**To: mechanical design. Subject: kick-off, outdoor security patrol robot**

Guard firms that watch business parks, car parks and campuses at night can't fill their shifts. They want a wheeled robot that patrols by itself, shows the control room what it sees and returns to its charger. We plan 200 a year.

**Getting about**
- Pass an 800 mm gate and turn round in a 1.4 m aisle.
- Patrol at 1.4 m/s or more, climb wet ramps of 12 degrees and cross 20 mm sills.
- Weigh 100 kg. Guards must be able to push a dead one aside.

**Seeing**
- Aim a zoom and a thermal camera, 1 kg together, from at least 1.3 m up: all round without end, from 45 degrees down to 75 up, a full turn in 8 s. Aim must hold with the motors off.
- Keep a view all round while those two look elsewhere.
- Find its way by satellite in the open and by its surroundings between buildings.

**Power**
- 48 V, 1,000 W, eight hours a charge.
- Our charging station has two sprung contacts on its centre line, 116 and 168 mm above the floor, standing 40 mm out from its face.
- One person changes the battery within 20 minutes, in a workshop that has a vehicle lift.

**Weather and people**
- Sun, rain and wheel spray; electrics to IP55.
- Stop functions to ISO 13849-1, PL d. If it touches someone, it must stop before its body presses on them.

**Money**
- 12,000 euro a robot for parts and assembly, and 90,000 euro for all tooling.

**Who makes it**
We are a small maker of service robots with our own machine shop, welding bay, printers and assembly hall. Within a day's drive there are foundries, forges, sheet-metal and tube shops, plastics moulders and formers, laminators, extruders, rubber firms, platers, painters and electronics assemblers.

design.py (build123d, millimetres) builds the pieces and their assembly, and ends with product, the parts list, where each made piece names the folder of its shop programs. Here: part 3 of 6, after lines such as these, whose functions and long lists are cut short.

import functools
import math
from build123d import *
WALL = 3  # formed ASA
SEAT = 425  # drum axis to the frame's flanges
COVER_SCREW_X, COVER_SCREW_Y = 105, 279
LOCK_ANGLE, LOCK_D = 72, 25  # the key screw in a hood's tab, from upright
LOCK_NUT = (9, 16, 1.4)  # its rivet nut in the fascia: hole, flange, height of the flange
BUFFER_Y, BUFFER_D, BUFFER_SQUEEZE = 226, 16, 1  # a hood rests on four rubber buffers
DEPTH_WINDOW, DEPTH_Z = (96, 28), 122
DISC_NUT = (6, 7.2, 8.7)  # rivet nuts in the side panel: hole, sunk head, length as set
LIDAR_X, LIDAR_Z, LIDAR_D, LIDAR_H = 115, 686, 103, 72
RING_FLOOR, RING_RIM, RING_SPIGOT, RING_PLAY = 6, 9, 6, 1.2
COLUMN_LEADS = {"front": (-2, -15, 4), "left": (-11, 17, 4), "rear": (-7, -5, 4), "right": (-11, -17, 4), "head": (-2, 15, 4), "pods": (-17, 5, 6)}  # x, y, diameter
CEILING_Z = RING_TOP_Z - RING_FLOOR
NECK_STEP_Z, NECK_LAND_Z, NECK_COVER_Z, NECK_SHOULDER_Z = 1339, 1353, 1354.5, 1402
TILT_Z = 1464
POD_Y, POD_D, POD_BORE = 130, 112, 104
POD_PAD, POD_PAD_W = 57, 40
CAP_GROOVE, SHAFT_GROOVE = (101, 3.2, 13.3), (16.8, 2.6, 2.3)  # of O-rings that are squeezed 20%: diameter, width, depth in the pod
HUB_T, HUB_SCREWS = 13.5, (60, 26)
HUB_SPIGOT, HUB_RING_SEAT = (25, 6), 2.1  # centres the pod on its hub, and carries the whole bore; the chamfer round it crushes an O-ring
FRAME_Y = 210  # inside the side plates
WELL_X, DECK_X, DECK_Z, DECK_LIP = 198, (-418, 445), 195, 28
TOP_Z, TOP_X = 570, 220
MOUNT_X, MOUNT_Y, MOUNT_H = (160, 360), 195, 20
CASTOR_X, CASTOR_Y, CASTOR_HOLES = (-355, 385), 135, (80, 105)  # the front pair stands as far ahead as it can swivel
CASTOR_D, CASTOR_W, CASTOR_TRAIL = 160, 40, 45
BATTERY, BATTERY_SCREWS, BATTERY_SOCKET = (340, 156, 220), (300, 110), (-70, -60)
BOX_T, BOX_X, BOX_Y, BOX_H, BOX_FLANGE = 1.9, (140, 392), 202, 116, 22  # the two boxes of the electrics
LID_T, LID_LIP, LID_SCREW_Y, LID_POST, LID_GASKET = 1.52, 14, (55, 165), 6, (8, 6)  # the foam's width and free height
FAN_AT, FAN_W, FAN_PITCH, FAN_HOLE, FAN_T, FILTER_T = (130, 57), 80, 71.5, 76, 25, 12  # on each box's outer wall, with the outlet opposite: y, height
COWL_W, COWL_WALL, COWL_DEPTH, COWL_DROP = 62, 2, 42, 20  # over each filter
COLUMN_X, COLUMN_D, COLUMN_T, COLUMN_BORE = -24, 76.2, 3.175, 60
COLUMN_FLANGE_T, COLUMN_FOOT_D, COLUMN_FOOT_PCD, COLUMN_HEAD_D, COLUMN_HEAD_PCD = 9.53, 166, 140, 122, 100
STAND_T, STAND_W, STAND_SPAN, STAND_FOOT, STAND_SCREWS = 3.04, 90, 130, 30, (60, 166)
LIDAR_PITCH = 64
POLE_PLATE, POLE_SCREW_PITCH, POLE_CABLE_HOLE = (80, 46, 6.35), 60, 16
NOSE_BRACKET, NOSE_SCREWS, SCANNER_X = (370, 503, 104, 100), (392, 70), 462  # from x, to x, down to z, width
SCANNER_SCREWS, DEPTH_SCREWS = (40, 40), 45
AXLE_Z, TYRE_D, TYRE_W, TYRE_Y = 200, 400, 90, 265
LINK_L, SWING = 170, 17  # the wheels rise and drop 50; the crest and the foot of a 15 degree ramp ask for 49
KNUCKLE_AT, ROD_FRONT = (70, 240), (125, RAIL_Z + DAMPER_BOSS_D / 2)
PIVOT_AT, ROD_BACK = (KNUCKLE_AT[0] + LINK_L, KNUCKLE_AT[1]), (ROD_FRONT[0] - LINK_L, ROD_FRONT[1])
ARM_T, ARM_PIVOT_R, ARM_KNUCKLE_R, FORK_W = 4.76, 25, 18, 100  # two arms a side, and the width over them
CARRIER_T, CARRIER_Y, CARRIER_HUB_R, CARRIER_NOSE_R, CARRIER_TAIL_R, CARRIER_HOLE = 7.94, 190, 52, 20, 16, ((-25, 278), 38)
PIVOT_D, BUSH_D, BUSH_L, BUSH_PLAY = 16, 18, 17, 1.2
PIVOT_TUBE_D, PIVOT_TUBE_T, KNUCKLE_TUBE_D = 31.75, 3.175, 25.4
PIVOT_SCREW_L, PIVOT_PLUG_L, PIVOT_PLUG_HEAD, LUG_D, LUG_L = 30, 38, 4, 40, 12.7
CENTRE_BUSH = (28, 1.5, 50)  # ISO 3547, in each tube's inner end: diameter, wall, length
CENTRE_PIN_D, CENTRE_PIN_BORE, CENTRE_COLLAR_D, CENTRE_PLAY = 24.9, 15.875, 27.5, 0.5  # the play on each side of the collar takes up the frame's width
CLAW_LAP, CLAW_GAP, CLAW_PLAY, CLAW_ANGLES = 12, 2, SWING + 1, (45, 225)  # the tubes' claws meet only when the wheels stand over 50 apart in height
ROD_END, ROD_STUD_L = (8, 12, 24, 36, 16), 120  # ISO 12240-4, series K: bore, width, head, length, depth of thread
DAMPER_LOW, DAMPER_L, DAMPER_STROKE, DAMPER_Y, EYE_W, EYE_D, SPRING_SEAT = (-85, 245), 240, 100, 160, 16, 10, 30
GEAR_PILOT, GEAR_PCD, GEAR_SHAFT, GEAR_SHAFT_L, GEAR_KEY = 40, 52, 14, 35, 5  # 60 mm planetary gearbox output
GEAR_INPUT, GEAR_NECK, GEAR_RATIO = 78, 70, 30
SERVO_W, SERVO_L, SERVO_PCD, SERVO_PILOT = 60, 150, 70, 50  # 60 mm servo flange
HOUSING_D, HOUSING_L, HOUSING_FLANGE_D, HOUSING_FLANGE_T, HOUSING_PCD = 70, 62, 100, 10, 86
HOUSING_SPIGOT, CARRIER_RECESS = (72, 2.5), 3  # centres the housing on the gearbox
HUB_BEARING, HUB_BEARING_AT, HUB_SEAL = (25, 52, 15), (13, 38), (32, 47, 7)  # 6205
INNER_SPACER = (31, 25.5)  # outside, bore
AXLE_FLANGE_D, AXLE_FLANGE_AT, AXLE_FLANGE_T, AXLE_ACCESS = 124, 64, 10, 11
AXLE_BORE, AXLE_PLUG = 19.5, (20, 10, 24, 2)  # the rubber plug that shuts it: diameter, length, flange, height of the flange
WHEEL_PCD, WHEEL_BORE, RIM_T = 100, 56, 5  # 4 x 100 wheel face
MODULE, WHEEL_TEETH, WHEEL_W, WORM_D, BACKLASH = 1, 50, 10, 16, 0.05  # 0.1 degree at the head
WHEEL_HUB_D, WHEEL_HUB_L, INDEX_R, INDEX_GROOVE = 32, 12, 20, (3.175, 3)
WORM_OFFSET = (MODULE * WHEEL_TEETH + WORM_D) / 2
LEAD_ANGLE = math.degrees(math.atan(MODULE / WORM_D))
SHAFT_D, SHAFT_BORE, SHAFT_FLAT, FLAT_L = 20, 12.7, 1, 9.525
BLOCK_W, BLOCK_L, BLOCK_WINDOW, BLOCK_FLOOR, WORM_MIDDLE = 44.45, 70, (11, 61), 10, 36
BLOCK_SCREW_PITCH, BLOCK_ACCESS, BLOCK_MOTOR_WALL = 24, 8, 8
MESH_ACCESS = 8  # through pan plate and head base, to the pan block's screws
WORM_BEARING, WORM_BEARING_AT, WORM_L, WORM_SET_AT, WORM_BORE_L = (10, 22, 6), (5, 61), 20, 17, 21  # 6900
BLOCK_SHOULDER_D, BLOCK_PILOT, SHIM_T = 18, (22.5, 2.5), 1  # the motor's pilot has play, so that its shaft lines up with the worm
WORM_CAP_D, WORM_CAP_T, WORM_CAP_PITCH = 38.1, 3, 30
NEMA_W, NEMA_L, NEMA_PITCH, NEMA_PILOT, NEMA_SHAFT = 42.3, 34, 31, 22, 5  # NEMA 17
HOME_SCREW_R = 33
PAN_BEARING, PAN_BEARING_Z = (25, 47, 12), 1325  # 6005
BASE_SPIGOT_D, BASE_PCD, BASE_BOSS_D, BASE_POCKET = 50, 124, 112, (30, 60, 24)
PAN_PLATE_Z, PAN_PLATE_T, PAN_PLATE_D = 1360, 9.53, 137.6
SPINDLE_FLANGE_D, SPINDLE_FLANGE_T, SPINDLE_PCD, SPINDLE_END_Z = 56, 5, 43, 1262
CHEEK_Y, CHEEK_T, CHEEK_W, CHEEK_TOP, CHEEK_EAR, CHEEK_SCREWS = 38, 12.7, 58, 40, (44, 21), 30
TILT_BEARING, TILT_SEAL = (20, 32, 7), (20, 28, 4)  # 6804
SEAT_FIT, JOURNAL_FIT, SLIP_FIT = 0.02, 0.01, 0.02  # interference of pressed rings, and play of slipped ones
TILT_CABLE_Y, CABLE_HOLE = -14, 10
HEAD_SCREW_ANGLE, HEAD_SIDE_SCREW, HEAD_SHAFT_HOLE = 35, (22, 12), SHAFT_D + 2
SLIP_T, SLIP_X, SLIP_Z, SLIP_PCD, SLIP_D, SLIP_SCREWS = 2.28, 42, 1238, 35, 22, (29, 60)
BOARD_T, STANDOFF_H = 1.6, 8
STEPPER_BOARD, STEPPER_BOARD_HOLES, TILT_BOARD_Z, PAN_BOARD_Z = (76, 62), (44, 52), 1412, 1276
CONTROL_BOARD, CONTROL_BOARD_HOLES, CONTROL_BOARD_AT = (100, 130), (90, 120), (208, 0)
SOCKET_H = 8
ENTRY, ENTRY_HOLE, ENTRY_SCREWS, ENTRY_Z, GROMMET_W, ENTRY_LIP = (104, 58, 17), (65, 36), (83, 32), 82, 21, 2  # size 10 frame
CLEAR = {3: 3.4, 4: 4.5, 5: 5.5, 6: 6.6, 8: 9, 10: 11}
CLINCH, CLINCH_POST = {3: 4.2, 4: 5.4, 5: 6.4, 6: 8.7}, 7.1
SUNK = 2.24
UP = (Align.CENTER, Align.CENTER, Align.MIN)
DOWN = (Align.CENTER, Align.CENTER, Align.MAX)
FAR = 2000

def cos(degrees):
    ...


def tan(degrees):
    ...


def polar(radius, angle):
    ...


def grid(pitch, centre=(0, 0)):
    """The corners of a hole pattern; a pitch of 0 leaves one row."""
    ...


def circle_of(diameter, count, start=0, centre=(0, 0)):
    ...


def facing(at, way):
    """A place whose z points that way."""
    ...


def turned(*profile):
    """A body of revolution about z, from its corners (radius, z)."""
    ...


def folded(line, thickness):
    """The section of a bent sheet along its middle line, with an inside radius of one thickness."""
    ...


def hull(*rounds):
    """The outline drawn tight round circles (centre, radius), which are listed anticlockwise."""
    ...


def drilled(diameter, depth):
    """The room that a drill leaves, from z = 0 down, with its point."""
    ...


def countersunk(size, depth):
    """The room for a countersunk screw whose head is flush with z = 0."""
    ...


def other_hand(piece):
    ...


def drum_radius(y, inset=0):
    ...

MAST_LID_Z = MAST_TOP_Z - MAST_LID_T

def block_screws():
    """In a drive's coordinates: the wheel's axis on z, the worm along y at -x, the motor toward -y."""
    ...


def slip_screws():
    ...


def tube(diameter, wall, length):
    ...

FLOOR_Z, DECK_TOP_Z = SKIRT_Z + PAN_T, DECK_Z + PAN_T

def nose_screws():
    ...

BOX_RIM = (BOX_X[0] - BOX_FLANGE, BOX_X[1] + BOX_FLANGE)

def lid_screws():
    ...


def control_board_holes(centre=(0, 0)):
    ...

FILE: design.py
def make_box_end():
    """Welded tight all round; its top edge is flush with the flanges."""
    (back, front), (back_rim, front_rim) = BOX_X, BOX_RIM
    with BuildPart() as end:
        with BuildSketch():
            Polygon((back, 0), (front, 0), (front, BOX_H - 20), (front_rim, BOX_H - 5), (front_rim, BOX_H), (back_rim, BOX_H), (back_rim, BOX_H - 5), (back, BOX_H - 20), align=None)
        extrude(amount=BOX_T)
    return end.part


def make_box_lid():
    """Its lips hang over the box's ends; z = 0 lies on the posts."""
    lip = BOX_Y + BOX_T + 1.5 + LID_T / 2
    with BuildPart() as lid:
        with BuildSketch(Plane.YZ.offset(BOX_RIM[0])):
            add(folded([(-lip, -LID_LIP), (-lip, LID_T / 2), (lip, LID_T / 2), (lip, -LID_LIP)], LID_T))
        extrude(amount=BOX_RIM[1] - BOX_RIM[0])
        with Locations(*lid_screws()):
            Cylinder(CLEAR[4] / 2, FAR, mode=Mode.SUBTRACT)
    return lid.part


def make_lid_gasket():
    """Lies inside the screws, and is squeezed by a third."""
    width, height = LID_GASKET
    size = (BOX_X[1] - BOX_X[0] + 2 * (width + 2), 2 * (BOX_Y + BOX_T + 1))
    with BuildPart() as gasket:
        with BuildSketch():
            with Locations((sum(BOX_X) / 2, 0)):
                Rectangle(*size)
                Rectangle(*[side - 2 * width for side in size], mode=Mode.SUBTRACT)
        extrude(amount=-height)
    return gasket.part


def make_sensor_bracket():
    """Lies on the front deck: the flat lidar stands on it, the depth camera hangs on its leg."""
    start, end, low, width = NOSE_BRACKET
    with BuildPart() as bracket:
        with BuildSketch(Plane.XZ):
            add(folded([(start, DECK_TOP_Z + STAND_T / 2), (end - STAND_T / 2, DECK_TOP_Z + STAND_T / 2), (end - STAND_T / 2, low)], STAND_T))
        extrude(amount=width / 2, both=True)
        with Locations(*nose_screws()):
            Cylinder(CLEAR[6] / 2, FAR, mode=Mode.SUBTRACT)
        with Locations(*[facing((*at, DECK_TOP_Z), (0, 0, -1)) for at in grid(SCANNER_SCREWS, (SCANNER_X, 0))]):
            add(countersunk(4, 2 * STAND_T), mode=Mode.SUBTRACT)
        with Locations(*[facing((end, y, DEPTH_Z), (1, 0, 0)) for _, y in grid((0, DEPTH_SCREWS))]):
            Cylinder(CLEAR[3] / 2, 10, mode=Mode.SUBTRACT)
    return bracket.part


def make_lidar_stand():
    high = LIDAR_Z - TOP_Z - STAND_T / 2
    half = [(STAND_SPAN / 2 + STAND_FOOT, STAND_T / 2), (STAND_SPAN / 2, STAND_T / 2), (STAND_SPAN / 2, high)]
    with BuildPart() as stand:
        with BuildSketch(Plane.YZ):
            add(folded(half + [(-y, z) for y, z in reversed(half)], STAND_T))
        extrude(amount=STAND_W / 2, both=True)
        for places, diameter in ((grid(STAND_SCREWS), CLEAR[5]), (grid((0, LIDAR_PITCH)), CLEAR[6]), ([(0, 0)], 24)):
            with Locations(*places):
                Cylinder(diameter / 2, FAR, mode=Mode.SUBTRACT)
    return stand.part


def column_flange(diameter, pcd, count, start, hole):
    with BuildPart() as flange:
        Cylinder(diameter / 2, COLUMN_FLANGE_T, align=UP)
        Hole(COLUMN_BORE / 2)
        with PolarLocations(pcd / 2, count, start):
            Hole(hole / 2)
    return flange.part


def make_column_foot():
    return column_flange(COLUMN_FOOT_D, COLUMN_FOOT_PCD, 6, 30, CLEAR[8])


def make_column_head():
    return column_flange(COLUMN_HEAD_D, COLUMN_HEAD_PCD, 4, 45, 6)


def make_column():
    return tube(COLUMN_D, COLUMN_T, MAST_LID_Z - TOP_Z - 2 * COLUMN_FLANGE_T)


def make_pole_plate():
    with BuildPart() as plate:
        with BuildSketch():
            RectangleRounded(*POLE_PLATE[:2], 6)
            Circle(POLE_CABLE_HOLE / 2, mode=Mode.SUBTRACT)
            with Locations(*grid((POLE_SCREW_PITCH, 0))):
                Circle(CLEAR[6] / 2, mode=Mode.SUBTRACT)
        extrude(amount=POLE_PLATE[2])
    return plate.part


# z looks outward. The carrier lies about the axle with z = 0 on its inner face; housing and axle have z = 0 on its outer face.


def make_swing_arm():
    """About the pivot."""
    with BuildPart() as arm:
        with BuildSketch():
            add(hull(((0, 0), ARM_PIVOT_R), ((-LINK_L, 0), ARM_KNUCKLE_R)))
            Circle(PIVOT_TUBE_D / 2 + 0.125, mode=Mode.SUBTRACT)
            with Locations((-LINK_L, 0)):
                Circle(PIVOT_D / 2, mode=Mode.SUBTRACT)
        extrude(amount=ARM_T)
    return arm.part


PIVOT_PLUG_Y = FRAME_Y - BUSH_PLAY
PIVOT_SCREW_Y = FRAME_Y + BUSH_L - 0.5
CLAW_ROOT_Y = CLAW_LAP / 2 + CLAW_GAP


def claw_notch():
    """The room between a tube's two claws, for one claw of the other tube and its play both ways."""
    middle, half = sum(CLAW_ANGLES) / 2, (90 + CLAW_PLAY) / 2
    with BuildSketch() as notch:
        Polygon((0, 0), *[polar(1.5 * PIVOT_TUBE_D, middle + turn) for turn in (-half, 0, half)], align=None)
        fillet(notch.vertices(), 8)
    return notch.sketch


def make_pivot_tube():
    """z = 0 in the robot's middle. Its claws lie loose between those of the other tube; they are the roll stop, which holds the body up across a steep slope."""
    tip, seat, floor = -CLAW_LAP / 2, CENTRE_BUSH[0] / 2, CLAW_ROOT_Y + CENTRE_BUSH[2]
    with BuildPart() as pivot:
        with Locations((0, 0, tip)):
            add(tube(PIVOT_TUBE_D, PIVOT_TUBE_T, PIVOT_PLUG_Y - PIVOT_PLUG_HEAD - tip))
        add(turned((0, tip), (seat + 0.5, tip), (seat, tip + 0.5), (seat, floor), (0, floor)), mode=Mode.SUBTRACT)
        with BuildSketch(Plane.XY.offset(tip)):
            with PolarLocations(0, len(CLAW_ANGLES)):
                add(claw_notch())
        extrude(amount=CLAW_ROOT_Y - tip, mode=Mode.SUBTRACT)
    return pivot.part


def make_centre_pin():
    """The inner ends of both pivot tubes turn on it, in grease, and it keeps them in line; its collar lies between their bushes."""
    bore, journal, collar, shoulder = CENTRE_PIN_BORE / 2, CENTRE_PIN_D / 2, CENTRE_COLLAR_D / 2, CLAW_ROOT_Y - CENTRE_PLAY
    end = shoulder + CENTRE_BUSH[2] - CENTRE_PLAY
    half = [(bore, end), (journal - 1, end), (journal, end - 1), (journal, shoulder), (collar, shoulder)]
    return turned(*half, *[(r, -z) for r, z in reversed(half)])


def pivot_plug(socket, thread):
    """z = 0 on its face; the pivot screw's shoulder sits in its socket."""
    rim, seat, depth = PIVOT_TUBE_D / 2, PIVOT_TUBE_D / 2 - PIVOT_TUBE_T - 0.15, PIVOT_SCREW_L - PIVOT_SCREW_Y + PIVOT_PLUG_Y
    return turned((socket / 2 + 0.5, 0), (rim - 0.5, 0), (rim, -0.5), (rim, -PIVOT_PLUG_HEAD), (seat, -PIVOT_PLUG_HEAD), (seat, 1 - PIVOT_PLUG_L), (seat - 1, -PIVOT_PLUG_L),
                  (thread / 2, -PIVOT_PLUG_L), (thread / 2, -depth), (socket / 2, -depth), (socket / 2, -0.5))


def make_pivot_plug():
    return pivot_plug(PIVOT_D, 12)


def on_carrier(x, z):
    return x, z - AXLE_Z


def housing_screws():
    return circle_of(HOUSING_PCD, 4)

def make_right_hub_carrier():
    """The gearbox's pilot and the housing's spigot sit in one stepped bore."""
    rounds = ((KNUCKLE_AT, CARRIER_NOSE_R), (ROD_BACK, CARRIER_TAIL_R), (DAMPER_LOW, CARRIER_TAIL_R), ((0, AXLE_Z), CARRIER_HUB_R))
    with BuildPart() as carrier:
        with BuildSketch():
            add(hull(*[(on_carrier(*at), r) for at, r in rounds]))
            for places, diameter in (([(0, 0)], GEAR_PILOT), ([on_carrier(*KNUCKLE_AT)], KNUCKLE_TUBE_D + 0.25), ([on_carrier(*DAMPER_LOW), on_carrier(*ROD_BACK)], 12.2),
                                     ([on_carrier(*CARRIER_HOLE[0])], CARRIER_HOLE[1]), (circle_of(GEAR_PCD, 4, 45), CLEAR[5]), (housing_screws(), 6)):
                with Locations(*places):
                    Circle(diameter / 2, mode=Mode.SUBTRACT)
        extrude(amount=CARRIER_T)
        with Locations((0, 0, CARRIER_T)):
            Cylinder(HOUSING_SPIGOT[0] / 2, CARRIER_RECESS, align=DOWN, mode=Mode.SUBTRACT)
    return carrier.part


def make_left_hub_carrier():
    return other_hand(make_right_hub_carrier())


KNUCKLE_TUBE_L = FORK_W - 2 * (ARM_T + BUSH_PLAY)


def knuckle_tube(inside):
    bore, mouth, rim, end = inside / 2, BUSH_D / 2 + 0.5, KNUCKLE_TUBE_D / 2, KNUCKLE_TUBE_L
    return turned((mouth, 0), (rim - 0.5, 0), (rim, 0.5), (rim, end - 0.5), (rim - 0.5, end), (mouth, end), (bore, end - mouth + bore), (bore, mouth - bore))


def make_knuckle_tube():
    return knuckle_tube(BUSH_D)


HUB_SHOULDER = HUB_BEARING_AT[1] + HUB_BEARING[2]


def make_hub_housing():
    bore, seal, body, flange, clip = HUB_BEARING[1] / 2, HUB_SEAL[1] / 2, HOUSING_D / 2, HOUSING_FLANGE_D / 2, HUB_BEARING_AT[0]
    spigot, low = (HOUSING_SPIGOT[0] - SLIP_FIT) / 2, -HOUSING_SPIGOT[1]
    with BuildPart() as housing:
        add(turned((GEAR_PCD / 2 + 6, low), (spigot - 0.5, low), (spigot, low + 0.5), (spigot, 0), (flange - 0.5, 0), (flange, 0.5), (flange, HOUSING_FLANGE_T),
                   (body + 2, HOUSING_FLANGE_T), (body, HOUSING_FLANGE_T + 2), (body, HOUSING_L - 1), (body - 1, HOUSING_L),
                   (seal + 0.7, HOUSING_L), (seal, HOUSING_L - 0.7), (seal, HUB_SHOULDER), (bore, HUB_SHOULDER), (bore, clip), (bore + 1.5, clip), (bore + 1.5, clip - 2.15), (bore, clip - 2.15),
                   (bore, 6.7), (bore + 0.7, 6), (GEAR_PCD / 2 + 6, 6)))
        with Locations(*housing_screws()):
            Hole(CLEAR[6] / 2)
    return housing.part


SPACER_L = HUB_BEARING_AT[1] - HUB_BEARING_AT[0] - HUB_BEARING[2]


def make_bearing_spacer():
    return tube(HUB_BEARING[1] - 0.2, 2.5, SPACER_L)


def make_inner_spacer():
    """As long as the outer one: the second bearing is pressed up to it, and so no load is locked in the balls."""
    outside, bore = INNER_SPACER
    return tube(outside, (outside - bore) / 2, SPACER_L)


AXLE_END = AXLE_FLANGE_AT + AXLE_FLANGE_T + 8


def make_axle():
    """Hollow, and keyed to the gearbox's shaft. Its shoulder is 31 across; a 6205 asks for 30.6."""
    seat, land, flange, spigot, bore = (HUB_BEARING[0] + JOURNAL_FIT) / 2, HUB_SEAL[0] / 2, AXLE_FLANGE_D / 2, WHEEL_BORE / 2 - 0.05, GEAR_SHAFT / 2
    face, clip, keyed = AXLE_FLANGE_AT + AXLE_FLANGE_T, HUB_BEARING_AT[0], GEAR_SHAFT_L - CARRIER_T + 3
    with BuildPart() as axle:
        add(turned((bore + 0.5, 3), (seat - 1, 3), (seat, 4), (seat, clip - 1.3), (seat - 0.55, clip - 1.3), (seat - 0.55, clip), (seat, clip), (seat, HUB_SHOULDER), (land - 0.5, HUB_SHOULDER), (land, HUB_SHOULDER + 1.5),
                   (land, AXLE_FLANGE_AT), (flange - 1, AXLE_FLANGE_AT), (flange, AXLE_FLANGE_AT + 1), (flange, face), (spigot, face), (spigot, AXLE_END - 1), (spigot - 1, AXLE_END),
                   (AXLE_BORE / 2, AXLE_END), (AXLE_BORE / 2, keyed + 1.65), (bore, keyed), (bore, 3.5)))
        Box(bore + 2.3, GEAR_KEY, FAR, align=(Align.MIN, Align.CENTER, Align.CENTER), mode=Mode.SUBTRACT)
        with Locations(*circle_of(WHEEL_PCD, 4, 45)):
            Hole(5)
        with Locations(*housing_screws()):
            Hole(AXLE_ACCESS / 2)
    return axle.part




LEAD = math.pi * MODULE


def worm_blank():
    journal, neck, tip = (WORM_BEARING[0] + JOURNAL_FIT / 2) / 2, 6.5, WORM_D / 2 + MODULE
    near, far, width = *WORM_BEARING_AT, WORM_BEARING[2]
    start, end = WORM_MIDDLE - WORM_L / 2, WORM_MIDDLE + WORM_L / 2
    bevel = tip - neck  # 45 degrees to below the root, so that the thread ends in no feather
    return turned((NEMA_SHAFT / 2, near), (journal - 0.4, near), (journal, near + 0.4), (journal, near + width), (neck, near + width), (neck, start), (tip, start + bevel), (tip, end - bevel), (neck, end),
                  (neck, far), (journal, far), (journal, far + width - 0.4), (journal - 0.4, far + width), (0, far + width), (0, near + WORM_BORE_L + 1.5), (NEMA_SHAFT / 2, near + WORM_BORE_L))


def make_worm():
    """Single start, right hand; z = 0 is the motor's face. The mesh is packed with a synthetic grease for steel on bronze, NLGI 2."""
    first = WORM_MIDDLE - 4 * LEAD
    flanks = [(WORM_D / 2 + rise, LEAD / 4 + BACKLASH / 4 + rise * tan(20)) for rise in (-1.25 * MODULE, 1.3 * MODULE)]
    with BuildPart() as groove:
        with BuildSketch(Plane.XZ):
            Polygon(*[(r, -half) for r, half in flanks], *reversed(flanks), align=None)
        sweep(path=Edge.make_helix(LEAD, LEAD, WORM_D / 2), is_frenet=True)
    with BuildPart() as worm:
        add(worm_blank())
        for turn in range(8):
            with Locations((0, 0, first + turn * LEAD)):
                add(groove.part, mode=Mode.SUBTRACT)
        with Locations(facing((0, 0, WORM_SET_AT), (0, 1, 0))):
            Cylinder(1.5, WORM_D, align=UP, mode=Mode.SUBTRACT)
    return worm.part


def gear_outline():
    """Involute teeth of 20 degrees, one of them centred on x."""
    pitch_r = MODULE * WHEEL_TEETH / 2
    base_r, root_r, tip_r = pitch_r * cos(20), pitch_r - 1.25 * MODULE, pitch_r + MODULE

    def half_angle(r):
        pressure = math.acos(base_r / r)
        return math.degrees((LEAD / 4 - BACKLASH / 4) / pitch_r + tan(20) - math.radians(20) - math.tan(pressure) + pressure)

    with BuildSketch() as outline:
        with BuildLine():
            for tooth in range(WHEEL_TEETH):
                middle, step = 360 * tooth / WHEEL_TEETH, 360 / WHEEL_TEETH
                for side in (-1, 1):
                    ThreePointArc(*[polar(r, middle + side * half_angle(r)) for r in (root_r, pitch_r, tip_r)])
                Line(polar(tip_r, middle - half_angle(tip_r)), polar(tip_r, middle + half_angle(tip_r)))
                Line(polar(root_r, middle + half_angle(root_r)), polar(root_r, middle + step - half_angle(root_r)))
        make_face()
    return outline.face()


WHEEL_SET_AT = -(WHEEL_W + WHEEL_HUB_L) / 2


def make_worm_wheel():
    twist = math.degrees(WHEEL_W * tan(LEAD_ANGLE) / (MODULE * WHEEL_TEETH / 2))
    with BuildPart() as wheel:
        add(Solid.extrude_linear_with_rotation(Pos(0, 0, -WHEEL_W / 2) * Rot(0, 0, -twist / 2) * gear_outline(), (0, 0, 0), (0, 0, WHEEL_W), twist))
        Cylinder(WHEEL_HUB_D / 2, WHEEL_W / 2 + WHEEL_HUB_L, align=DOWN)
        Hole(SHAFT_D / 2)
        with BuildSketch(Plane.XY.offset(WHEEL_W / 2)):  # half way round, so that the home sensor knows on which side of zero the axis stands
            SlotArc(Edge.make_circle(INDEX_R, start_angle=90, end_angle=270), INDEX_GROOVE[0])
        extrude(amount=-INDEX_GROOVE[1], mode=Mode.SUBTRACT)
        with Locations(facing((0, 0, WHEEL_SET_AT), (1, 0, 0))):
            Cylinder(2.5, WHEEL_HUB_D, align=UP, mode=Mode.SUBTRACT)
    return wheel.part


WORM_PLACE = Pos(-WORM_OFFSET, -WORM_MIDDLE) * Rot(-90, 0, 0)


def make_worm_block():
    """In a drive's coordinates; its floor is screwed to the ring's cap or to a cheek. The bearings slip in up to a shoulder, and retaining compound keeps them from creeping."""
    window, pilot, neck, seat = BLOCK_WINDOW[1] - BLOCK_WINDOW[0], BLOCK_PILOT[0] / 2, BLOCK_SHOULDER_D / 2, (WORM_BEARING[1] + SLIP_FIT) / 2
    with BuildPart() as block:
        with Locations(WORM_PLACE):
            Box(BLOCK_W, BLOCK_W, BLOCK_L, align=UP)
            add(turned((0, 0), (pilot, 0), (pilot, BLOCK_PILOT[1]), (neck, BLOCK_PILOT[1]), (neck, WORM_BEARING_AT[0]), (seat, WORM_BEARING_AT[0]),
                       (seat, BLOCK_L - 0.5), (seat + 0.5, BLOCK_L), (0, BLOCK_L)), mode=Mode.SUBTRACT)
            with Locations(*[Pos(*at, BLOCK_MOTOR_WALL) for at in grid((NEMA_PITCH, NEMA_PITCH))]):
                Cylinder(CLEAR[3] / 2, FAR, mode=Mode.SUBTRACT)
                Cylinder(BLOCK_ACCESS / 2, FAR, align=UP, mode=Mode.SUBTRACT)
            with Locations(*[Pos(*at, BLOCK_L) for at in circle_of(WORM_CAP_PITCH, 2)]):
                Cylinder(1.5, BLOCK_L - BLOCK_WINDOW[1], align=DOWN, mode=Mode.SUBTRACT)
        with Locations((-WORM_OFFSET, 0, BLOCK_FLOOR)):
            Box(FAR, window, FAR, align=DOWN, mode=Mode.SUBTRACT)
        extrude(block_relief(), FAR, both=True, mode=Mode.SUBTRACT)
        with Locations(*[Pos(*at, BLOCK_FLOOR) for at in block_screws()]):
            Cylinder(2, BLOCK_W, align=UP, mode=Mode.SUBTRACT)
    return block.part


def block_relief():
    """Clears the wheel's shaft and its circlip."""
    with BuildSketch() as relief:
        RectangleRounded(2 * (WORM_OFFSET - 10), BLOCK_WINDOW[1] - BLOCK_WINDOW[0], 7)
    return relief.sketch


def make_worm_cap():
    """z = 0 lies on the block; its spigot holds the far bearing's outer ring, by a shim that is chosen to leave no end play."""
    spigot, depth = WORM_BEARING[1] / 2 - 0.05, BLOCK_L - WORM_BEARING_AT[1] - WORM_BEARING[2] - SHIM_T
    with BuildPart() as cap:
        add(turned((spigot - 2.5, -depth), (spigot - 0.4, -depth), (spigot, 0.4 - depth), (spigot, 0), (WORM_CAP_D / 2, 0), (WORM_CAP_D / 2, WORM_CAP_T), (spigot - 2.5, WORM_CAP_T)))
        with Locations(*circle_of(WORM_CAP_PITCH, 2)):
            Hole(CLEAR[3] / 2)
    return cap.part


PAN_WHEEL_Z = CEILING_Z - BLOCK_W / 2
TILT_WHEEL_Y = CHEEK_Y - BLOCK_W / 2
HUB_Y = POD_Y - POD_PAD - HUB_T


def flat_on(z):
    """Cuts a set screw's flat on +x of a shaft."""
    with Locations((SHAFT_D / 2 - SHAFT_FLAT, 0, z)):
        Box(SHAFT_D, SHAFT_D, FLAT_L, align=(Align.MIN, Align.CENTER, Align.CENTER), mode=Mode.SUBTRACT)


def make_pan_spindle():
    """Hollow for the slip ring's leads; z = 0 lies under the pan plate."""
    end, clip, bore, shaft, seat = SPINDLE_END_Z - PAN_PLATE_Z, PAN_BEARING_Z - PAN_PLATE_Z, SHAFT_BORE / 2, (SHAFT_D - SLIP_FIT) / 2, (PAN_BEARING[0] + JOURNAL_FIT) / 2
    shoulder_z = clip + 2 * PAN_BEARING[2]
    with BuildPart() as spindle:
        add(turned((bore, end + 0.7), (bore + 0.7, end), (shaft - 0.7, end), (shaft, end + 0.7), (shaft, clip - 6), (seat - 0.7, clip - 6), (seat, clip - 5.3), (seat, clip - 1.3), (seat - 0.55, clip - 1.3), (seat - 0.55, clip), (seat, clip),
                   (seat, shoulder_z), (seat + 2.5, shoulder_z), (seat + 2.5, -SPINDLE_FLANGE_T), (SPINDLE_FLANGE_D / 2, -SPINDLE_FLANGE_T), (SPINDLE_FLANGE_D / 2, 0), (shaft, 0), (shaft, 5.3), (shaft - 0.7, 6), (bore, 6)))
        with Locations(*circle_of(SPINDLE_PCD, 4, 45)):
            Hole(2)
        flat_on(PAN_WHEEL_Z + WHEEL_SET_AT - PAN_PLATE_Z)
    return spindle.part


def cheek_feet():
    return grid((CHEEK_SCREWS, 2 * CHEEK_Y + CHEEK_T))


def make_pan_plate():
    with BuildPart() as plate:
        Cylinder(PAN_PLATE_D / 2, PAN_PLATE_T, align=UP)
        Hole(SHAFT_D / 2)
        with Locations(*circle_of(SPINDLE_PCD, 4, 45)):
            Hole(CLEAR[4] / 2)
        with Locations(*block_screws()):
            Hole(MESH_ACCESS / 2)
        with Locations(*[facing(at, (0, 0, -1)) for at in cheek_feet()]):
            add(countersunk(5, PAN_PLATE_T), mode=Mode.SUBTRACT)
        with Locations(*[facing((*polar(PAN_PLATE_D / 2, a + b), PAN_PLATE_T / 2), (*polar(1, a + b), 0)) for a in (0, 180) for b in (-HEAD_SCREW_ANGLE, HEAD_SCREW_ANGLE)]):
            add(drilled(3, 11), mode=Mode.SUBTRACT)
    return plate.part


CHEEK_DROP = TILT_Z - PAN_PLATE_Z - PAN_PLATE_T


def cheek_outline():
    reach, half = CHEEK_EAR
    with BuildSketch() as outline:
        with Locations((0, -CHEEK_DROP)):
            Rectangle(CHEEK_W, CHEEK_DROP + CHEEK_TOP, align=(Align.CENTER, Align.MIN))
        Rectangle(reach, 2 * half, align=(Align.MAX, Align.CENTER))
        fillet([v for v in outline.vertices() if v.Y > -CHEEK_DROP + 1], 7)
    return outline.sketch


def make_cheek():
    """In a drive's coordinates, z = 0 on its inner face. One carries the tilt drive, the other its board."""
    with BuildPart() as cheek:
        extrude(cheek_outline(), CHEEK_T)
        Hole(TILT_SEAL[1] / 2)
        Cylinder((TILT_BEARING[1] - SEAT_FIT) / 2, TILT_BEARING[2], align=UP, mode=Mode.SUBTRACT)
        with Locations(*block_screws()):
            Hole(CLEAR[4] / 2)  # their play sets the worm's mesh
        with Locations((0, HOME_SCREW_R), *grid((2 * HEAD_SIDE_SCREW[0], 0), (0, HEAD_SIDE_SCREW[1])), *grid(STEPPER_BOARD_HOLES, (0, TILT_BOARD_Z - TILT_Z))):
            Hole(1.5)
        with Locations(*[facing((side * CHEEK_SCREWS / 2, -CHEEK_DROP, CHEEK_T / 2), (0, -1, 0)) for side in (-1, 1)]):
            add(drilled(5, 16), mode=Mode.SUBTRACT)
    return cheek.part


def tilt_flats():
    return [-HUB_Y - HUB_T / 2, TILT_WHEEL_Y + WHEEL_SET_AT, HUB_Y + HUB_T / 2]


def make_tilt_shaft():
    """Hollow: the cameras' leads enter by its side and leave at both ends, which are sealed into the pods."""
    (floor, width, depth), shaft, bore, clip = SHAFT_GROOVE, (SHAFT_D - SLIP_FIT) / 2, SHAFT_BORE / 2, SHAFT_D / 2 - 0.5
    near, far, end = HUB_Y + HUB_T + depth - width / 2, HUB_Y + HUB_T + depth + width / 2, HUB_Y + HUB_T + HUB_SPIGOT[1]
    half = [(shaft, CHEEK_Y - 1.3), (clip, CHEEK_Y - 1.3), (clip, CHEEK_Y), (shaft, CHEEK_Y), (shaft, near), (floor / 2, near), (floor / 2, far), (shaft, far), (shaft, end - 0.7), (shaft - 0.7, end), (bore, end)]
    with BuildPart() as axle:
        add(turned(*half, *[(r, -z) for r, z in reversed(half)]))
        for z in tilt_flats():
            flat_on(z)
        with Locations(facing((0, 0, TILT_CABLE_Y), (1, 0, 0))):
            Cylinder(CABLE_HOLE / 2, SHAFT_D, align=UP, mode=Mode.SUBTRACT)
    return axle.part


def make_slip_bracket():
    """Hangs from the ring's cap, and carries the slip ring and the pan board."""
    top, low, web = CEILING_Z - SLIP_T / 2, SLIP_Z + SLIP_T / 2, SLIP_X - SLIP_T / 2
    with BuildPart() as bracket:
        with BuildSketch(Plane.XZ):
            add(folded([(SLIP_SCREWS[0] - 8, top), (web, top), (web, low), (-SLIP_PCD / 2 - 7, low)], SLIP_T))
        extrude(amount=SLIP_SCREWS[1] / 2 + 9, both=True)
        with Locations(*slip_screws()):
            Cylinder(CLEAR[4] / 2, 2 * FAR, mode=Mode.SUBTRACT)
        for places, diameter in ((slip_screws(), 8), ([(0, 0)], 14), (circle_of(SLIP_PCD, 3), CLINCH[3])):
            with Locations(*[Pos(*at, low) for at in places]):
                Cylinder(diameter / 2, 10, mode=Mode.SUBTRACT)
        with Locations(*[facing((web, *at), (1, 0, 0)) for at in grid(STEPPER_BOARD_HOLES, (0, PAN_BOARD_Z))]):
            Cylinder(CLINCH[3] / 2, 10, mode=Mode.SUBTRACT)
    return bracket.part


def board(size, holes):
    with BuildPart() as bare:
        with BuildSketch():
            Rectangle(*size)
            with Locations(*holes):
                Circle(1.6, mode=Mode.SUBTRACT)
        extrude(amount=BOARD_T)
    return bare.part


def make_stepper_board():
    return board(STEPPER_BOARD, grid(STEPPER_BOARD_HOLES))


def make_control_board():
    return board(CONTROL_BOARD, control_board_holes())


# ---------------------------------------------------------------- Bought parts


def hexagon(flats, start, height, mode=Mode.ADD):
    with BuildPart() as prism:
        with BuildSketch(Plane.XY.offset(start)):
            RegularPolygon(flats / 2, 6, major_radius=False)
        extrude(amount=height)
    add(prism.part, mode=mode)


@functools.cache
def standard(name):
    """A screw, nut, washer or O-ring by its standard's name."""
    kind, size = name.split()
    d, length = (float(v) for v in (size.lstrip("M") + "x0").split("x")[:2])
    shank = [(0, -length), (0.4 * d, -length), (d / 2, 0.12 * d - length)]
    with BuildPart() as part:
        if kind == "ISO4762":
            head = {3: 5.5, 4: 7, 5: 8.5, 6: 10, 8: 13}[d] / 2
            add(turned(*shank, (d / 2, 0), (head, 0), (head, 0.9 * d), (0.9 * head, d), (0, d)))
            hexagon({3: 2.5, 4: 3, 5: 4, 6: 5, 8: 6}[d], 0.45 * d, d, Mode.SUBTRACT)
        elif kind == "ISO7380":
            head = {3: 5.7, 4: 7.6, 5: 9.5, 6: 10.5}[d] / 2
            with BuildSketch(Plane.XZ):
                with BuildLine():
                    Polyline((0.45 * head, 0.55 * d), (0, 0.55 * d), *shank, (d / 2, 0), (head, 0), (head, 0.08 * d))
                    RadiusArc((head, 0.08 * d), (0.45 * head, 0.55 * d), -1.2 * head)
                make_face()
            revolve(axis=Axis.Z)
            hexagon({3: 2, 4: 2.5, 5: 3, 6: 4}[d], 0.22 * d, d, Mode.SUBTRACT)
        elif kind == "ISO10642":
            add(turned(*shank, (d / 2, (1 - SUNK) * d / 2), (SUNK * d / 2, 0), (0, 0)))
            hexagon({3: 2, 4: 2.5, 5: 3, 6: 4}[d], -0.4 * d, d, Mode.SUBTRACT)
        elif kind == "ISO4017":
            add(turned(*shank, (d / 2, 0), (0, 0)))
            hexagon(1.6 * d, 0, 0.64 * d)
        elif kind == "ISO4026":
            add(turned(*shank, (d / 2, 0), (0, 0)))
            hexagon(d / 2, -0.45 * d, d, Mode.SUBTRACT)
        elif kind == "TAPPING":
            add(turned((0, -length), (0.4, -length), (d / 2, 0.8 * d - length), (d / 2, 0), (0.95 * d, 0), (0.95 * d, 0.48 * d), (0.62 * d, 0.83 * d), (0, 0.83 * d)))
            with Locations(*[Pos(0, 0, 0.83 * d) * Rot(0, 0, a) for a in (0, 90)]):
                Box(d, 0.2 * d, d, mode=Mode.SUBTRACT)
        elif kind == "ISO10511":
            flats, body, height = {4: (7, 3.2, 5), 8: (13, 6.8, 9.2), 10: (16, 8.4, 11.4), 12: (18, 10.8, 14.4)}[d]
            hexagon(flats, 0, body)
            with Locations((0, 0, body)):
                Cone(0.47 * flats, 0.4 * flats, height - body, align=UP)
            Hole(d / 2)
        elif kind == "ISO4035":
            hexagon({8: 13}[d], 0, d / 2)
            Hole(d / 2)
        elif kind == "ISO7089":
            add(tube(2 * d, (d - 1) / 2, {12: 2.5}[d]))
        elif kind == "CLINCH":
            body, height = {3: (6.3, 1.5), 4: (7.9, 2), 5: (8.7, 2), 6: (11, 4)}[d]
            add(turned((d / 2, -0.9), (CLINCH[d] / 2, -0.9), (CLINCH[d] / 2, 0), (body / 2, 0), (body / 2, height), (d / 2, height)))
        elif kind == "STANDOFF":
            add(tube(CLINCH_POST, (CLINCH_POST - d) / 2, length))
        elif kind == "ORING":
            Torus((d + length) / 2, length / 2)
    return part.part


def make_shoulder_screw(d, length, thread, thread_l, head, head_h):
    """ISO 7379; z = 0 under the head."""
    with BuildPart() as screw:
        add(turned((0, -length - thread_l), (thread / 2, -length - thread_l), (thread / 2, -length), (d / 2 - 0.02, -length), (d / 2 - 0.02, 0), (head / 2, 0), (head / 2, head_h), (0, head_h)))
        hexagon(d / 2, 0.4 * head_h, head_h, Mode.SUBTRACT)
    return screw.part


def make_rings(size):
    """Inner and outer ring of a ball bearing."""
    bore, outside, width = size
    split = bore / 2 + 0.16 * (outside - bore)
    return tube(2 * split, split - bore / 2, width), tube(outside, outside / 2 - split - 0.05, width)


def make_circlip(inside, outside, thickness):
    with BuildPart() as clip:
        add(tube(outside, (outside - inside) / 2, thickness))
        Box(outside, 0.15 * inside, FAR, align=(Align.MIN, Align.CENTER, Align.CENTER), mode=Mode.SUBTRACT)
    return clip.part


def make_lip_seal(size):
    shaft, bore, width = size[0] / 2, size[1] / 2, size[2]
    return turned((bore, 0), (bore, width), (shaft + 1, width), (shaft, 1.2), (shaft, 0.6), (shaft + 1.6, 0.6), (shaft + 2.2, width - 1.2), (bore - 1, width - 1.2), (bore - 1, 0))


def make_axle_plug():
    """Keeps spray out of the keyway, which leads past the hub's seal; z = 0 on the axle's end."""
    diameter, length, flange, height = AXLE_PLUG
    return turned((0, -length), (diameter / 2 - 1, -length), (diameter / 2, 2 - length), (diameter / 2, 0), (flange / 2, 0), (flange / 2, height), (0, height))


def make_v_ring():
    seat, height = BASE_BOSS_D / 2, PAN_PLATE_Z - NECK_LAND_Z
    return turned((seat - 0.5, 0), (seat + 6, 0), (seat + 6, 3), (seat + 2, 4), (seat + 8, height - 0.6), (seat + 7.5, height), (seat + 6.5, height), (seat, 4), (seat - 0.5, 3))


def make_bush():
    return turned((PIVOT_D / 2 + 0.03, 1), (12, 1), (12, 0), (BUSH_D / 2, 0), (BUSH_D / 2, 1 - BUSH_L), (PIVOT_D / 2 + 0.03, 1 - BUSH_L))


def make_grommet(hole, bore, sheet, rim):
    neck, lip = hole / 2, hole / 2 + rim
    return turned((bore / 2, -3), (neck - 1, -3), (lip, -0.5), (lip, 0), (neck, 0), (neck, sheet), (lip, sheet), (lip, sheet + 0.5), (neck - 1, sheet + 3), (bore / 2, sheet + 3))


def slit(start, way):
    """Cuts a rubber part open from a cable's hole outward, so that it goes round a cable whose plugs are on."""
    with Locations(Pos(*start) * Rot(0, 0, way)):
        Box(FAR, 0.2, FAR, align=(Align.MIN, Align.CENTER, Align.CENTER), mode=Mode.SUBTRACT)


def make_slit_bush(whole):
    with BuildPart() as bush:
        add(whole)
        slit((0, 0), 0)
    return bush.part


def make_entry_frame():
    """z = 0 on the wall; a lip holds the grommets in."""
    with BuildPart() as frame:
        with BuildSketch():
            RectangleRounded(*ENTRY[:2], 8)
            Rectangle(3 * GROMMET_W - 2 * ENTRY_LIP, 2 * (GROMMET_W - ENTRY_LIP), mode=Mode.SUBTRACT)
            with Locations(*grid(ENTRY_SCREWS)):
                Circle(CLEAR[4] / 2, mode=Mode.SUBTRACT)
        extrude(amount=ENTRY[2])
        Box(3 * GROMMET_W, 2 * GROMMET_W, ENTRY[2] - ENTRY_LIP, align=UP, mode=Mode.SUBTRACT)
    return frame.part


def make_entry_grommet(bore):
    with BuildPart() as grommet:
        Box(GROMMET_W, GROMMET_W, ENTRY[2] - ENTRY_LIP, align=UP)
        if bore:
            Hole(bore / 2)
            slit((0, 0), 90)
    return grommet.part


def make_column_seal():
    """A bung in the ring's base, 2 mm over its hole's size, that grips each cable."""
    neck = BASE_SPIGOT_D / 2 + 1
    with BuildPart() as bung:
        add(turned((0, 0.5 - RING_FLOOR), (neck, 0.5 - RING_FLOOR), (neck, 0), (neck + 3, 0), (neck + 3, 2), (0, 2)))
        for x, y, d in COLUMN_LEADS.values():
            with Locations((x, y)):
                Hole(d / 2)
            slit((x, y), math.degrees(math.atan2(y, x)))
    return bung.part


def make_lock_screw():
    """z = 0 on the hood."""
    with BuildPart() as lock:
        add(turned((0, -16), (2.4, -16), (3, -15.3), (3, 0), (LOCK_D / 2, 0), (LOCK_D / 2, 1), (LOCK_D / 2 - 1.5, 2.5), (9.5, 2.5), (9.5, 2), (0, 2)))
        with Locations((0, 0, 2)):
            Box(9, 2, 3, mode=Mode.SUBTRACT)
    return lock.part


def make_lock_nut():
    """z = 0 on the fascia."""
    hole, flange, height = LOCK_NUT
    return turned((3, height), (flange / 2, height), (flange / 2, 0), (hole / 2, 0), (hole / 2, -10), (3, -10))


def make_cover_nut():
    """z = 0 on the side panel; its thread begins behind its neck."""
    hole, head, length = DISC_NUT
    return turned((2.35, 0), (head / 2, 0), (hole / 2, (hole - head) / 2), (hole / 2, -length), (2, -length), (2, 4.5 - length), (2.35, 4.5 - length))


BUFFER_L = math.sqrt(drum_radius(BUFFER_Y, WALL + BUFFER_D / 2 - BUFFER_SQUEEZE) ** 2 - COVER_SCREW_X ** 2) - SEAT


def make_hood_buffer():
    """z = 0 on the frame's flange."""
    with BuildPart() as buffer:
        with Locations((0, 0, BUFFER_L)):
            Sphere(BUFFER_D / 2)
            Cylinder(2.5, BUFFER_L + 10, align=DOWN)
    return buffer.part


LUG_T, LUG_BARREL, LUG_END = 1.7, 4.8, 15.75


def make_ring_terminal():
    with BuildPart() as lug:
        with BuildSketch():
            Circle(4.25)
            Rectangle(LUG_END - 6, LUG_BARREL - 1, align=(Align.MIN, Align.CENTER))
            Circle(2.65, mode=Mode.SUBTRACT)
        extrude(amount=LUG_T)
        with Locations(facing((LUG_END, 0, LUG_BARREL / 2), (1, 0, 0))):
            Cylinder(LUG_BARREL / 2, 9, align=DOWN)
    return lug.part


def make_standoff():
    with BuildPart() as standoff:
        hexagon(5.5, 0, STANDOFF_H)
        Cylinder(1.5, 6, align=DOWN)
        with Locations((0, 0, STANDOFF_H)):
            Hole(1.5, 6)
    return standoff.part


def make_rubber_mount():
    return turned((0, -8), (3, -8), (3, 0), (10, 0), (10, 2), (9, MOUNT_H / 2), (10, MOUNT_H - 2), (10, MOUNT_H), (3, MOUNT_H), (3, MOUNT_H - 7), (0, MOUNT_H - 7))


CASTOR_PLATE, CASTOR_RACE, CASTOR_HUB, CASTOR_PIN, CASTOR_T = (110, 140), (86, 14), 59, 12, 4
CASTOR_AXLE = (-CASTOR_TRAIL, 0, CASTOR_D / 2 - DECK_Z)
CASTOR_CROWN = -CASTOR_T - CASTOR_RACE[1]


def make_castor_plate():
    with BuildPart() as plate:
        with BuildSketch():
            RectangleRounded(*CASTOR_PLATE, 10)
            with Locations(*grid(CASTOR_HOLES)):
                Circle(CLEAR[10] / 2, mode=Mode.SUBTRACT)
        extrude(amount=-CASTOR_T)
        rivet = CASTOR_CROWN - CASTOR_T - 0.2
        add(turned((0, -CASTOR_T), (31, -CASTOR_T), (39.5, -10.8), (7, -10.8), (7, rivet), (10.6, rivet), (7.2, rivet - 3.6), (0, rivet - 3.6)))  # upper race and king pin
    return plate.part


def make_castor_fork():
    with BuildPart() as fork:
        with BuildSketch(Plane.YZ):
            leg = (CASTOR_HUB + CASTOR_T) / 2
            add(folded([(-leg, -DECK_Z), (-leg, CASTOR_CROWN - CASTOR_T / 2), (leg, CASTOR_CROWN - CASTOR_T / 2), (leg, -DECK_Z)], CASTOR_T))
        extrude(amount=CASTOR_D, both=True)
        with BuildSketch(Plane.XZ) as side:
            x, _, z = CASTOR_AXLE
            Polygon((43, CASTOR_CROWN), (-43, CASTOR_CROWN), (-43, CASTOR_CROWN - 14), (x - 20, z - 16), (x + 10, z - 16), (43, CASTOR_CROWN - 14), align=None)
            fillet(side.vertices().group_by(Axis.Y)[0], 12)
        extrude(amount=CASTOR_D, both=True, mode=Mode.INTERSECT)
        with Locations((0, 0, CASTOR_CROWN)):
            Cone(CASTOR_RACE[0] / 2, 39.5, CASTOR_RACE[1] / 2 + 0.2, align=UP)
            Cylinder(7.1, 40, mode=Mode.SUBTRACT)
        for side in (-1, 1):
            with Locations(facing(CASTOR_AXLE, (0, side, 0))):
                Cylinder(CASTOR_PIN / 2, CASTOR_HUB / 2 + CASTOR_T, align=UP)
                hexagon(19, CASTOR_HUB / 2 + CASTOR_T, 7.5)
    return fork.part


def make_castor_wheel():
    bore, hub, tread = CASTOR_PIN / 2 + 0.1, CASTOR_HUB / 2 - 0.2, CASTOR_W / 2
    half = [(bore, hub), (13, hub), (13, 8), (53, 8), (53, tread - 1.5), (61, tread), (CASTOR_D / 2, tread)]
    with BuildPart() as wheel:
        add(turned(*half, *[(r, -z) for r, z in reversed(half)]))
        fillet(wheel.edges().filter_by(GeomType.CIRCLE).group_by(SortBy.RADIUS)[-1], 8)
    return wheel.part


RIM_R, RIM_W = 102, 64


def make_rim():
    """8 inch steel rim; z = 0 on the tyre's middle."""
    face = CARRIER_Y + CARRIER_T + AXLE_FLANGE_AT + AXLE_FLANGE_T - TYRE_Y
    edge = [(RIM_R - 2, RIM_W / 2 + 2), (RIM_R + 10, RIM_W / 2 + 2), (RIM_R + 10, RIM_W / 2), (RIM_R, RIM_W / 2)]
    with BuildPart() as rim:
        add(turned((WHEEL_BORE / 2, face), (WHEEL_BORE / 2, face + RIM_T), (68, face + RIM_T), (76, face + 2.5), (RIM_R - 2, face + 2.5), *edge, *[(r, -z) for r, z in reversed(edge)], (RIM_R - 2, face)))
        with Locations(*circle_of(WHEEL_PCD, 4, 45)):
            Hole(CLEAR[10] / 2)
    return rim.part


def make_tyre():
    top, half = TYRE_D / 2, TYRE_W / 2
    with BuildPart() as tyre:
        with BuildSketch(Plane.XZ):
            with BuildLine():
                Polyline((RIM_R + 10, RIM_W / 2), (RIM_R, RIM_W / 2), (RIM_R, -RIM_W / 2), (RIM_R + 10, -RIM_W / 2))
                for side in (-1, 1):
                    ThreePointArc((RIM_R + 10, side * RIM_W / 2), (top - 48, side * half), (top - 8, side * 28))
                ThreePointArc((top - 8, 28), (top, 0), (top - 8, -28))
            make_face()
            with Locations(*[(top, z) for z in (-19, -7, 7, 19)]):
                Rectangle(14, 3, mode=Mode.SUBTRACT)  # tread
        revolve(axis=Axis.Z)
    return tyre.part


GEAR_INPUT_PLACE = Pos(0, GEAR_NECK, -GEAR_INPUT) * Rot(90, 0, 0)  # the servo's face, its shaft toward the gearbox


def make_gearbox_case():
    """z = 0 on its output face; the input looks along y."""
    with BuildPart() as case:
        Cylinder(GEAR_PILOT / 2 - 0.02, 3, align=UP)
        Cylinder(SERVO_W / 2, GEAR_INPUT - SERVO_W / 2, align=DOWN)
        with BuildSketch(Plane(GEAR_INPUT_PLACE)):
            RectangleRounded(SERVO_W, SERVO_W, 3)
        extrude(amount=GEAR_NECK + SERVO_W / 2)
        with Locations((0, 0, 3)):
            Cylinder(GEAR_SHAFT / 2 + 0.05, GEAR_INPUT + 11, align=DOWN, mode=Mode.SUBTRACT)
        with Locations((0, 0, -GEAR_INPUT / 3)):
            Cylinder(20.1, 20.2, mode=Mode.SUBTRACT)
        with Locations(*circle_of(GEAR_PCD, 4, 45)):
            Cylinder(2.5, 10, align=DOWN, mode=Mode.SUBTRACT)
        with Locations(GEAR_INPUT_PLACE):
            Cylinder(SERVO_PILOT / 2, 4, align=UP, mode=Mode.SUBTRACT)
            Cylinder(12.05, GEAR_NECK - 7, align=UP, mode=Mode.SUBTRACT)
            with Locations((0, 0, GEAR_NECK / 2)):
                Cylinder(16.1, 10.2, mode=Mode.SUBTRACT)
            with Locations(*circle_of(SERVO_PCD, 4, 45)):
                Cylinder(2.5, 12, align=UP, mode=Mode.SUBTRACT)
    return case.part

def shaft_key(end):
    """DIN 6885, 5 x 5 x 22."""
    with Locations((0, 0, end)):
        Box(GEAR_SHAFT / 2 + 2, GEAR_KEY - 0.02, 22, align=(Align.MIN, Align.CENTER, Align.MAX))


def make_gearbox_output():
    with BuildPart() as shaft:
        with Locations((0, 0, GEAR_SHAFT_L)):
            Cylinder(GEAR_SHAFT / 2 - 0.01, GEAR_SHAFT_L + GEAR_INPUT + 7.9, align=DOWN)
        with Locations((0, 0, -GEAR_INPUT / 3)):
            Cylinder(20, 20)  # planet carrier
        shaft_key(GEAR_SHAFT_L - 2)
    return shaft.part


def make_gearbox_input():
    with BuildPart() as pinion:
        add(turned((0, 5), (12, 5), (12, GEAR_NECK - 7.5), (0, GEAR_NECK - 7.5)))
        with Locations((0, 0, GEAR_NECK / 2)):
            Cylinder(16, 10)
        Cylinder(GEAR_SHAFT / 2, 31, align=UP, mode=Mode.SUBTRACT)
        Box(GEAR_SHAFT / 2 + 2.3, GEAR_KEY, 31, align=(Align.MIN, Align.CENTER, Align.MIN), mode=Mode.SUBTRACT)
    return pinion.part


def make_servo_case():
    """Stator, brake and encoder; z = 0 on its flange."""
    with BuildPart() as case:
        with BuildSketch():
            RectangleRounded(SERVO_W, SERVO_W, 3)
        extrude(amount=-SERVO_L)
        Cylinder(SERVO_PILOT / 2 - 0.02, 3, align=UP)
        with Locations(*[Pos(*at, -7) for at in circle_of(SERVO_PCD + 8, 4, 45)]):
            Box(16, 16, SERVO_L, align=DOWN, mode=Mode.SUBTRACT)
        with Locations(*circle_of(SERVO_PCD, 4, 45)):
            Hole(CLEAR[5] / 2)
        with Locations((0, 0, 3)):
            Cylinder(GEAR_SHAFT / 2 + 0.05, SERVO_L - 10, align=DOWN, mode=Mode.SUBTRACT)
        with Locations((0, 0, -SERVO_L / 3)):
            Cylinder(15.1, 50.2, mode=Mode.SUBTRACT)
        with Locations(*[(x, SERVO_W / 2, 22 - SERVO_L) for x in (-10, 10)]):
            Box(15, 24, 24)  # power and encoder sockets
    return case.part


def make_servo_rotor():
    with BuildPart() as rotor:
        add(turned((0, 30), (GEAR_SHAFT / 2, 30), (GEAR_SHAFT / 2, 13.1 - SERVO_L), (0, 13.1 - SERVO_L)))
        with Locations((0, 0, -SERVO_L / 3)):
            Cylinder(15, 50)  # magnets
        shaft_key(28)
    return rotor.part


def damper_half(*profile):
    """z = 0 in its eye, which lies along y; the rest hangs below."""
    with BuildPart() as half:
        add(turned((0, -8), (6, -8), (6, 4 - SPRING_SEAT), (25, 4 - SPRING_SEAT), (25, -SPRING_SEAT), *profile))
        Cylinder(11, EYE_W - 0.2, rotation=(90, 0, 0))
        Cylinder(EYE_D / 2 + 0.02, FAR, rotation=(90, 0, 0), mode=Mode.SUBTRACT)
    return half.part


DAMPER_BUFFER = (24, 7, 10)  # diameter, wall, height
DAMPER_BODY_L = DAMPER_L - DAMPER_STROKE / 2 - SPRING_SEAT - DAMPER_BUFFER[2]  # shut, it meets the buffer


def make_damper_body():
    return damper_half((13, -SPRING_SEAT), (13, -DAMPER_BODY_L), (5.05, -DAMPER_BODY_L), (5.05, 8 - DAMPER_BODY_L), (10, 8 - DAMPER_BODY_L), (10, -SPRING_SEAT), (0, -SPRING_SEAT))


def make_damper_rod():
    """Open, its piston meets the body's gland."""
    piston = DAMPER_L + DAMPER_STROKE / 2 - DAMPER_BODY_L + 8
    return damper_half((5, -SPRING_SEAT), (5, -piston), (9.95, -piston), (9.95, -piston - 10), (0, -piston - 10))


def make_damper_spring():
    return tube(46, 3.5, DAMPER_L - 2 * SPRING_SEAT)


def make_rod_ball():
    bore, width = ROD_END[:2]
    with BuildPart() as ball:
        Sphere(bore)
        Box(FAR, FAR, width, mode=Mode.INTERSECT)
        Hole(bore / 2 + 0.01)
    return ball.part


def make_rod_end():
    """Its shank lies along x."""
    bore, width, head, length, depth = ROD_END
    with BuildPart() as end:
        Cylinder(head / 2, width - 3)
        with Locations(facing((length, 0, 0), (1, 0, 0))):
            add(turned((bore / 2, 0), (6.5, 0), (6.5, -depth - 3), (4, head / 2 - length - 2), (0, head / 2 - length - 2), (0, -depth), (bore / 2, -depth)))
        Sphere(bore + 0.03, mode=Mode.SUBTRACT)
    return end.part


def make_rod_stud():
    half = [(0, ROD_STUD_L / 2), (ROD_END[0] / 2 - 0.8, ROD_STUD_L / 2), (ROD_END[0] / 2, ROD_STUD_L / 2 - 0.8)]
    return turned(*half, *[(r, -z) for r, z in reversed(half)])


def make_brake_lever():
    """On the servo's end: pulled over, it holds the brake open, so that a dead robot can be pushed."""
    with BuildPart() as lever:
        with Locations((0, 0, -SERVO_L)):
            Cylinder(10, 10, align=DOWN)
        with BuildSketch(Plane.XY.offset(-SERVO_L - 10)):
            add(hull(((0, 0), 10), ((0, -34), 6)))
        extrude(amount=-4)
    return lever.part


def make_battery():
    with BuildPart() as battery:
        Box(*BATTERY, align=UP)
        fillet(battery.edges().filter_by(Axis.Z), 8)
        with Locations(*grid(BATTERY_SCREWS)):
            Cylinder(3, 10, align=UP, mode=Mode.SUBTRACT)
        with Locations((*BATTERY_SOCKET, BATTERY[2])):
            Box(36, 30, 22, align=UP)  # power, charge and data socket
    return battery.part


def make_unit(unit, fins=0):
    """A boxed unit with tapped holes in its base, and its sockets on top."""
    (length, width, height), pitch, _ = unit
    with BuildPart() as case:
        Box(length, width, height, align=UP)
        fillet(case.edges().filter_by(Axis.Z), 4)
        if fins:
            with Locations((0, 0, height)):
                with GridLocations((length - 50) / fins, 0, fins, 1):
                    Box((length - 50) / fins / 2, FAR, 6, align=DOWN, mode=Mode.SUBTRACT)
        with Locations(*[(way * (length / 2 - 10), 0, height) for way in (-1, 1)]):
            Box(12, width - 16, SOCKET_H, align=UP)
        with Locations(*grid(pitch)):
            Cylinder(2, 8, align=UP, mode=Mode.SUBTRACT)
    return case.part


def make_air_filter():
    """Louvres over a mat, under a cowl that is open only below; air comes in round two baffles, and no jet reaches the louvres."""
    top, wall, depth = FAN_W / 2 + 2, COWL_WALL, COWL_DEPTH
    low, baffle = -top - COWL_DROP, depth / 2 + 1
    with BuildPart() as hood:
        with BuildSketch():
            RectangleRounded(2 * top, 2 * top, 6)
            with GridLocations(0, 8, 1, 8):
                Rectangle(COWL_W - 3 * wall, 5, mode=Mode.SUBTRACT)
            with Locations(*grid((FAN_PITCH, FAN_PITCH))):
                Circle(CLEAR[4] / 2, mode=Mode.SUBTRACT)
        extrude(amount=FILTER_T)
        with BuildSketch(Plane.YZ):
            Polygon((low, 0), (-top, 0), (-top, FILTER_T), (top, FILTER_T), (top, baffle), (top / 4, depth), (low, depth), align=None)
        extrude(amount=COWL_W / 2, both=True)
        with BuildSketch(Plane.YZ):  # the air's way
            Polygon((low, wall), (-top, wall), (-top, baffle), (wall - top, baffle), (wall - top, FILTER_T), (top - wall, FILTER_T), (top - wall, baffle - 1), (top / 4 - 1, depth - wall),
                    (low + wall, depth - wall), (low + wall, depth - baffle), (low, depth - baffle), align=None)
        extrude(amount=COWL_W / 2 - wall, both=True, mode=Mode.SUBTRACT)
    return hood.part


def make_fan():
    with BuildPart() as fan:
        with BuildSketch():
            RectangleRounded(FAN_W, FAN_W, 5)
            Circle(FAN_HOLE / 2, mode=Mode.SUBTRACT)
            Circle(17)
            with PolarLocations(27, 7):
                Rectangle(23, 12, rotation=20)
            with Locations(*grid((FAN_PITCH, FAN_PITCH))):
                Circle(CLEAR[4] / 2, mode=Mode.SUBTRACT)
        extrude(amount=FAN_T)
    return fan.part
